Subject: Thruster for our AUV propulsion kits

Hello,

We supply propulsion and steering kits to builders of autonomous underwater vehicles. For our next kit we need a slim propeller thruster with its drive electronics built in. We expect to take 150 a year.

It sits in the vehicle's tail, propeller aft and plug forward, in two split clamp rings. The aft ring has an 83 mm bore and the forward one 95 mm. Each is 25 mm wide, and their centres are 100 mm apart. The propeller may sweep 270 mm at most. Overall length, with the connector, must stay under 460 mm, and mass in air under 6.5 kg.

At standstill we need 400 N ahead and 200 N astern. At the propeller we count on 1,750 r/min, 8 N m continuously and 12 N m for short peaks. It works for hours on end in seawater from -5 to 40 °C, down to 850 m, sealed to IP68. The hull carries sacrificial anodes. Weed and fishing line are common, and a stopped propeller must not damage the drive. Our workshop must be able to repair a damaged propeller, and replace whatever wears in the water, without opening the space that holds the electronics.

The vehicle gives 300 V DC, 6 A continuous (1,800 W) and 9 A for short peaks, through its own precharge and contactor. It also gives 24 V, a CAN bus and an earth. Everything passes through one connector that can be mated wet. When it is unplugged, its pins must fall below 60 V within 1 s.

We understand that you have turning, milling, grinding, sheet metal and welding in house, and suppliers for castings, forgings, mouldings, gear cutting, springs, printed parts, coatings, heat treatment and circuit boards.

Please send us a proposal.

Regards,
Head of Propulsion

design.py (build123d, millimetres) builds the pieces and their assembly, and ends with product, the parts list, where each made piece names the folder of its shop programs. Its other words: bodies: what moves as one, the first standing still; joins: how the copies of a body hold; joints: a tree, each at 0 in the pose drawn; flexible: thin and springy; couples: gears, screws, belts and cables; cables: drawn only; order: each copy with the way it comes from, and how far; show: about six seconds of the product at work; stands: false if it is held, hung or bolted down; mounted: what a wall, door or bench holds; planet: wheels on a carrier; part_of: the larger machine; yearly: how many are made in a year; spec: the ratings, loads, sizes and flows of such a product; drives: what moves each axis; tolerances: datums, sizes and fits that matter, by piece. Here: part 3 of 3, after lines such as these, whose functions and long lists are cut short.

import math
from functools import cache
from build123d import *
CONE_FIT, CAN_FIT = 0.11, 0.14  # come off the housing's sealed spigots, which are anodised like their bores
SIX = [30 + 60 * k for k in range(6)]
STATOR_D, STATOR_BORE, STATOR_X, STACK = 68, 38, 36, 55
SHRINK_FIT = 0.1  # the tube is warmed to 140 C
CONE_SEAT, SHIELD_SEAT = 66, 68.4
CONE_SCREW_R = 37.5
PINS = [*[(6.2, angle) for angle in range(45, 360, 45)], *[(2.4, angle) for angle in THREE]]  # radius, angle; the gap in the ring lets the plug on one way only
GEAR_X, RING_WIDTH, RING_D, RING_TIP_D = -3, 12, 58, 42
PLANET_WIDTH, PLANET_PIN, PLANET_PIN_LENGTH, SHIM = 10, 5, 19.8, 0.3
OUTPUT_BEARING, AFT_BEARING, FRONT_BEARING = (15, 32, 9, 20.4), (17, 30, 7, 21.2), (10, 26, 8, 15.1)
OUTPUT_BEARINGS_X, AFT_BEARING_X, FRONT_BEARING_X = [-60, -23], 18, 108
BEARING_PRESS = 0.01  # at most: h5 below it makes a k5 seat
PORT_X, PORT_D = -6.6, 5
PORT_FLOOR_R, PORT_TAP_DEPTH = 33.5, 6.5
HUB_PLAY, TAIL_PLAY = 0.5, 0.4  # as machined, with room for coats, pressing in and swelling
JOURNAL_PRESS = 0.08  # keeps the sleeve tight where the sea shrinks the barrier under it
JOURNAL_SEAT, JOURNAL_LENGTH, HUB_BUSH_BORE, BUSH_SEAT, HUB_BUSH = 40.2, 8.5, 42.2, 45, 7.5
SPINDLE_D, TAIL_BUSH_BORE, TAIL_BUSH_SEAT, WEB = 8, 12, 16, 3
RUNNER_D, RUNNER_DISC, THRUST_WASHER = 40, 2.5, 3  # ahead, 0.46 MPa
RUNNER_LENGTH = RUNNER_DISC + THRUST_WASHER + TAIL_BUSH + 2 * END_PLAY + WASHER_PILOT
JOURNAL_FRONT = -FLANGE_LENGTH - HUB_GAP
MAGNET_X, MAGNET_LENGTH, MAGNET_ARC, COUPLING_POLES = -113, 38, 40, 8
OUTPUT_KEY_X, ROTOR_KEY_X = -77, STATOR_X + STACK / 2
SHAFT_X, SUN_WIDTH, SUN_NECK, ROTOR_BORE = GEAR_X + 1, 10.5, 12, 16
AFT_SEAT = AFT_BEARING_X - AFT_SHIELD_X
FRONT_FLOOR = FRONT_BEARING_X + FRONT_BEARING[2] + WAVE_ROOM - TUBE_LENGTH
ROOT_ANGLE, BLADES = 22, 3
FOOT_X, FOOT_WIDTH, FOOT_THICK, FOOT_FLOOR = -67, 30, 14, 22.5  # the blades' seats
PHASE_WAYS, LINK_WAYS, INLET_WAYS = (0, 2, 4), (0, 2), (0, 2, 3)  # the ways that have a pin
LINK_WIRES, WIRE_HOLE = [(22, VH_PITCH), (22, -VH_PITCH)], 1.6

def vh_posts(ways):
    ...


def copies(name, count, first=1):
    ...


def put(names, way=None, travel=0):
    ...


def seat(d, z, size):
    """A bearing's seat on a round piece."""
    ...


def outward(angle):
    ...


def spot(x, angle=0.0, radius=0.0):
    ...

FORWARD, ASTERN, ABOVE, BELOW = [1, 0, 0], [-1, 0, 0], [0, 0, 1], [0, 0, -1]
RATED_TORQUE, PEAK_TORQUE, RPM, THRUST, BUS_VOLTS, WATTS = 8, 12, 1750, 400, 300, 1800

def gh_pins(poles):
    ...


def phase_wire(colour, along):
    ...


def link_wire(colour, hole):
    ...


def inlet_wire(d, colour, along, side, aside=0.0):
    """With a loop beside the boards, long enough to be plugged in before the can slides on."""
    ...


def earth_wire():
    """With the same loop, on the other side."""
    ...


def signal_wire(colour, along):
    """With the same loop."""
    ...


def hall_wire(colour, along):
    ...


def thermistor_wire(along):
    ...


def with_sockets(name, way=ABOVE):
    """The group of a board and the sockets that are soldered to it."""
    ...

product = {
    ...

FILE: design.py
    # Link, 300 V 6 A (9 A peak), from the vehicle's precharge and contactor: two contacts a pole, spliced into 16 AWG ->
    #   Inlet plug -> 10 A fuse and capacitor board -> 18 AWG -> Bus plug -> power board. It floats, clear of the housing.
    # Pilot, 2 mA: one contact, bridged to the link's minus in the vehicle's plug -> Inlet plug. When the plug is pulled,
    #   the capacitor board discharges the link, and the pins are under 60 V in 0.2 s.
    # Earth: one contact -> the connector's shell and the can, and -> 18 AWG -> Earth lug -> board carrier, end shield, tube and stator,
    #   over bare threads and seats. It ties the housing to the vehicle's ground-fault monitor and to the hull's anodes.
    # Signal supply, 24 V 0.1 A, and CAN: four contacts -> four wires -> Signal plug -> control board. Its isolated converter gives
    #   15 V 0.2 A to the gate drivers; regulators give 5 V to the Hall board and 3.3 V to the controller.
    # Motor, 6 A (9 A peak): gate drivers -> Stack header-1 to 3 -> three half bridges on the power board -> Phase plug -> three 18 AWG wires through the upper window.
    # Hall sensors: five wires through the side window -> timer 3. Winding thermistor: two wires -> Thermistor plug -> ADC.
    # Current, link voltage and bridge temperature: Stack header-4 -> ADC.
    # Stop: the vehicle cuts the 24 V, which takes the gates' supply away, and opens its contactor. No brake and no fan.
    "cables": [
        *map(inlet_wire, (2, 2, 1.3), ("red", "black", "white"), vh_posts(INLET_WAYS), (1, -1, -1), (0, 0, 2)), earth_wire(), *map(link_wire, ("red", "black"), LINK_WIRES),
        *map(phase_wire, ("blue", "yellow", "brown"), vh_posts(PHASE_WAYS)),
        *map(signal_wire, ("red", "black", "yellow", "green"), gh_pins(4)),
        *map(hall_wire, ("red", "black", "yellow", "green", "blue"), gh_pins(5)), *map(thermistor_wire, gh_pins(2)),
    ],

    "tolerances": {
        "Cone": {"datums": [[CONE_SCREW_R, 0, 0], [0, (CONE_SEAT - CONE_FIT) / 2, 2]], "features": [
            seat(OUTPUT_BEARING[1], OUTPUT_BEARINGS_X[1], "H7"), {"at": [PORT_FLOOR_R + 2, PORT_D / 2, PORT_X], "size": "H8", "ra": 0.8}]},
        "Planet gear": {"features": [{"at": [0, 0, PLANET_WIDTH / 2], "size": "JS6", "ra": 0.2}]},
        "Barrier": {"features": [{"at": [0, JOURNAL_SEAT / 2, JOURNAL_FRONT - JOURNAL_LENGTH / 2], "size": "js7", "ra": 0.8}]},
        "Journal sleeve": {"features": [
            {"at": [0, (HUB_BUSH_BORE - HUB_PLAY) / 2, JOURNAL_LENGTH / 2], "size": "h8", "ra": 0.4},
            {"at": [0, (JOURNAL_SEAT - JOURNAL_PRESS) / 2, JOURNAL_LENGTH / 2], "size": "JS7", "ra": 0.8}]},
        "Thrust runner": {"features": [
            {"at": [0, (TAIL_BUSH_BORE - TAIL_PLAY) / 2, -RUNNER_LENGTH / 2], "size": "h8", "ra": 0.4}, {"at": [0, RUNNER_D / 4, -RUNNER_DISC], "place": 0.03, "ra": 0.4}]},
        "Motor tube": {"features": [{"at": [0, (STATOR_D - SHRINK_FIT) / 2, ROTOR_KEY_X], "size": "JS7"}]},
        "Aft end shield": {"features": [seat(AFT_BEARING[1], AFT_SEAT + 2, "H7")]},
        "Front end shield": {"features": [seat(FRONT_BEARING[1], FRONT_FLOOR - 4, "H7")]},
        "Output shaft": {"features": [seat(OUTPUT_BEARING[0] + BEARING_PRESS, OUTPUT_BEARINGS_X[1] - GEAR_X, "h5")]},
        "Motor shaft": {"features": [seat(bearing[0] + BEARING_PRESS, x + 3 - SHAFT_X, "h5") for bearing, x in ((AFT_BEARING, AFT_BEARING_X), (FRONT_BEARING, FRONT_BEARING_X))]},
    },
    # Leads pass the can's port and the shield's windows with bare contacts, and get their plugs afterwards.
    # Dry screws go in with thread lock; the housing's wet screws and faces go together in jointing compound; the gear room is greased.
    "order": [
        put("Motor tube-1"),
        put(["Motor stator-1", "Motor winding-1"], FORWARD, 100),
        {"group": "planet carrier", "steps": [
            put("Output shaft-1"),
            put(copies("Planet pin", 3), FORWARD, 25),
            put(copies("Planet shim", 3), FORWARD, 20),
            put(copies("Needle cage", 3), FORWARD, 20),
            put(copies("Planet gear", 3), FORWARD, 20),
            put(copies("Planet shim", 3, 4), FORWARD, 10),
            put("Carrier plate-1", FORWARD, 10)]},
        {"group": "inner magnet rotor", "steps": [
            put("Coupling core-1"),
            put(copies("Inner magnet", COUPLING_POLES), ASTERN, 45),
            put("Magnet sleeve-1", ASTERN, 45)]},
        {"group": "motor rotor", "steps": [
            put("Motor shaft-1"),
            put("Key-1", ABOVE, 10),
            put("Motor rotor-1", FORWARD, 85),
            put("Rotor circlip-1", FORWARD, 30),
            put("Sensor magnet-1", FORWARD, 25),
            put(["Aft bearing inner ring-1", "Aft bearing outer ring-1"], ASTERN, 32),
            put(["Front bearing inner ring-1", "Front bearing outer ring-1"], FORWARD, 15)]},
        {"group": "gearbox", "steps": [
            put("Cone-1"),
            put(["Output bearing inner ring-1", "Output bearing outer ring-1"], FORWARD, 80),
            put("Bearing spacer-1", FORWARD, 75),
            put("Inner spacer-1", FORWARD, 75),
            put(["Output bearing inner ring-2", "Output bearing outer ring-2"], FORWARD, 45),
            put("Bearing circlip-1", FORWARD, 35),
            put("Dowel-1", FORWARD, 30),
            put("@planet carrier", FORWARD, 125),
            put("Ring gear-1", FORWARD, 25),  # by hand, turning the planets into mesh
            put("Aft end shield-1", FORWARD, 15),
            put(copies("Gear screw", 3), FORWARD, 40),
            put("Key-2", ABOVE, 45),
            put("@inner magnet rotor", ASTERN, 50),
            put("Core washer-1", ASTERN, 12),
            put("Core screw with thread lock-1", ASTERN, 22),
            put("Barrier O-ring-1", ASTERN, 80),
            put("Barrier-1", ASTERN, 85),
            put(copies("Barrier screw", 6), ASTERN, 125),
            put("Journal sleeve-1", ASTERN, 110),
            put("Cone O-ring-1", FORWARD, 30),
            put("Cone O-ring-2", FORWARD, 25),
            put("@motor rotor", FORWARD, 35)]},  # in the open, turning the sun into mesh
        put("@gearbox", ASTERN, 125),  # on a mandrel, screwed into the motor shaft and guided in the front shield's seat
        put(copies("Cone screw", 6), ASTERN, 50),
        with_sockets("Hall board", FORWARD),
        {"group": "front shield", "steps": [
            put("Front end shield-1"),
            put("Dowel-2", FORWARD, 12),
            put("Wave washer-1", ASTERN, 18),
            put("@Hall board", ASTERN, 15),
            put("Hall plug-1", FORWARD, 25),
            put(copies("Lead sleeve", 2), FORWARD, 15),
            put(copies("Board screw", 2), ASTERN, 12)]},
        put("@front shield", FORWARD, 25),
        put(copies("Shield screw", 4), FORWARD, 20),
        put("Can O-ring-1", FORWARD, 30),
        put("Can O-ring-2", FORWARD, 25),
        put("Board carrier-1", FORWARD, 10),
        put(copies("Carrier screw", 2), FORWARD, 95),
        put("Desiccant-1", FORWARD, 90),
        put("Wall thermal pad-1", BELOW, 20),
        put("Board thermal pad-1", ABOVE, 70),
        with_sockets("Power board"),
        put("@Power board", ABOVE, 70),
        put(copies("Long spacer", 4), ABOVE, 70),
        with_sockets("Control board"),
        put("@Control board", ABOVE, 50),
        put("Hall plug-2", [0, -1, 0], 8),
        {"put": ["Thermistor plug-1"], "path": [[-4.5, 0, 0], [0, 0, 50]]},
        put(copies("Short spacer", 4), ABOVE, 50),
        with_sockets("Capacitor board"),
        put("@Capacitor board", ABOVE, 40),
        put(copies("Board screw", 4, 3), ABOVE, 40),
        put(["Phase plug-1", "Bus plug-1", "Inlet plug-1"], ABOVE, 60),
        put("Signal plug-1", [0, 1, 0], 8),
        put("Earth washer-1", FORWARD, 10),
        put("Earth lug-1", FORWARD, 10),
        put("Earth screw-1", FORWARD, 12),
        {"group": "connector", "steps": [
            put(["Connector shell-1", "Connector body-1", *copies("Connector pin", len(PINS))]),
            put("Connector O-ring-1", ASTERN, 18)]},
        {"group": "can", "steps": [put("Electronics can-1"), put("@connector", FORWARD, 18)]},
        put("@can", FORWARD, 125),
        *[put(f"Can screw-{k}", outward(a), 12) for k, a in enumerate(SIX, 1)],
        {"group": "test plug", "steps": [put("Test plug-1"), put("Plug O-ring-1", BELOW, 10)]},
        put("@test plug", ABOVE, 22),  # after the vacuum test, and before the pressure test at rated depth
        {"group": "outer magnet rotor", "steps": [
            put("Magnet can-1"),
            put("Return ring-1", ASTERN, 45),
            put(copies("Outer magnet", COUPLING_POLES), ASTERN, 45),
            put("Hub liner-1", ASTERN, 55)]},
        {"group": "propeller", "steps": [
            put("Propeller hub-1"),
            put("Hub bush-1", FORWARD, 12),
            *[put(f"Propeller blade-{k + 1}", outward(ROOT_ANGLE + 360 / BLADES * k), 15) for k in range(BLADES)],
            put("@outer magnet rotor", ASTERN, 18),
            put(copies("Hub screw with thread lock", 6), FORWARD, 28),
            put("Thrust washer-1", FORWARD, 88),
            put("Tail bush-1", ASTERN, 18),
            put("Hub fairing-1", ASTERN, 68)]},
        put("Thrust runner-1", ASTERN, 25),
        put("@propeller", ASTERN, 105),
        put("Spindle washer-1", ASTERN, 18),
        put("Spindle nut with thread lock-1", ASTERN, 15),  # 6 N m
        put("Hub cap-1", ASTERN, 15),
    ],
    "show": [
        {"move": {"propeller": 360}, "seconds": 1.5},
        {"move": {"propeller": 1440}, "seconds": 2.5, "steady": True},
        {"move": {"propeller": 720}, "seconds": 2},
    ],
    "spec": {"grams": 5500, "volts": BUS_VOLTS, "watts": WATTS, "ip": 68, "depth_m": 850, "celsius": [-5, 40], "rpm": RPM,
             "loads": [{"on": "Propeller hub-1", "newtons": THRUST, "way": FORWARD, "at": spot(FOOT_X)}, {"joint": "propeller", "newton_metres": PEAK_TORQUE}]},
}
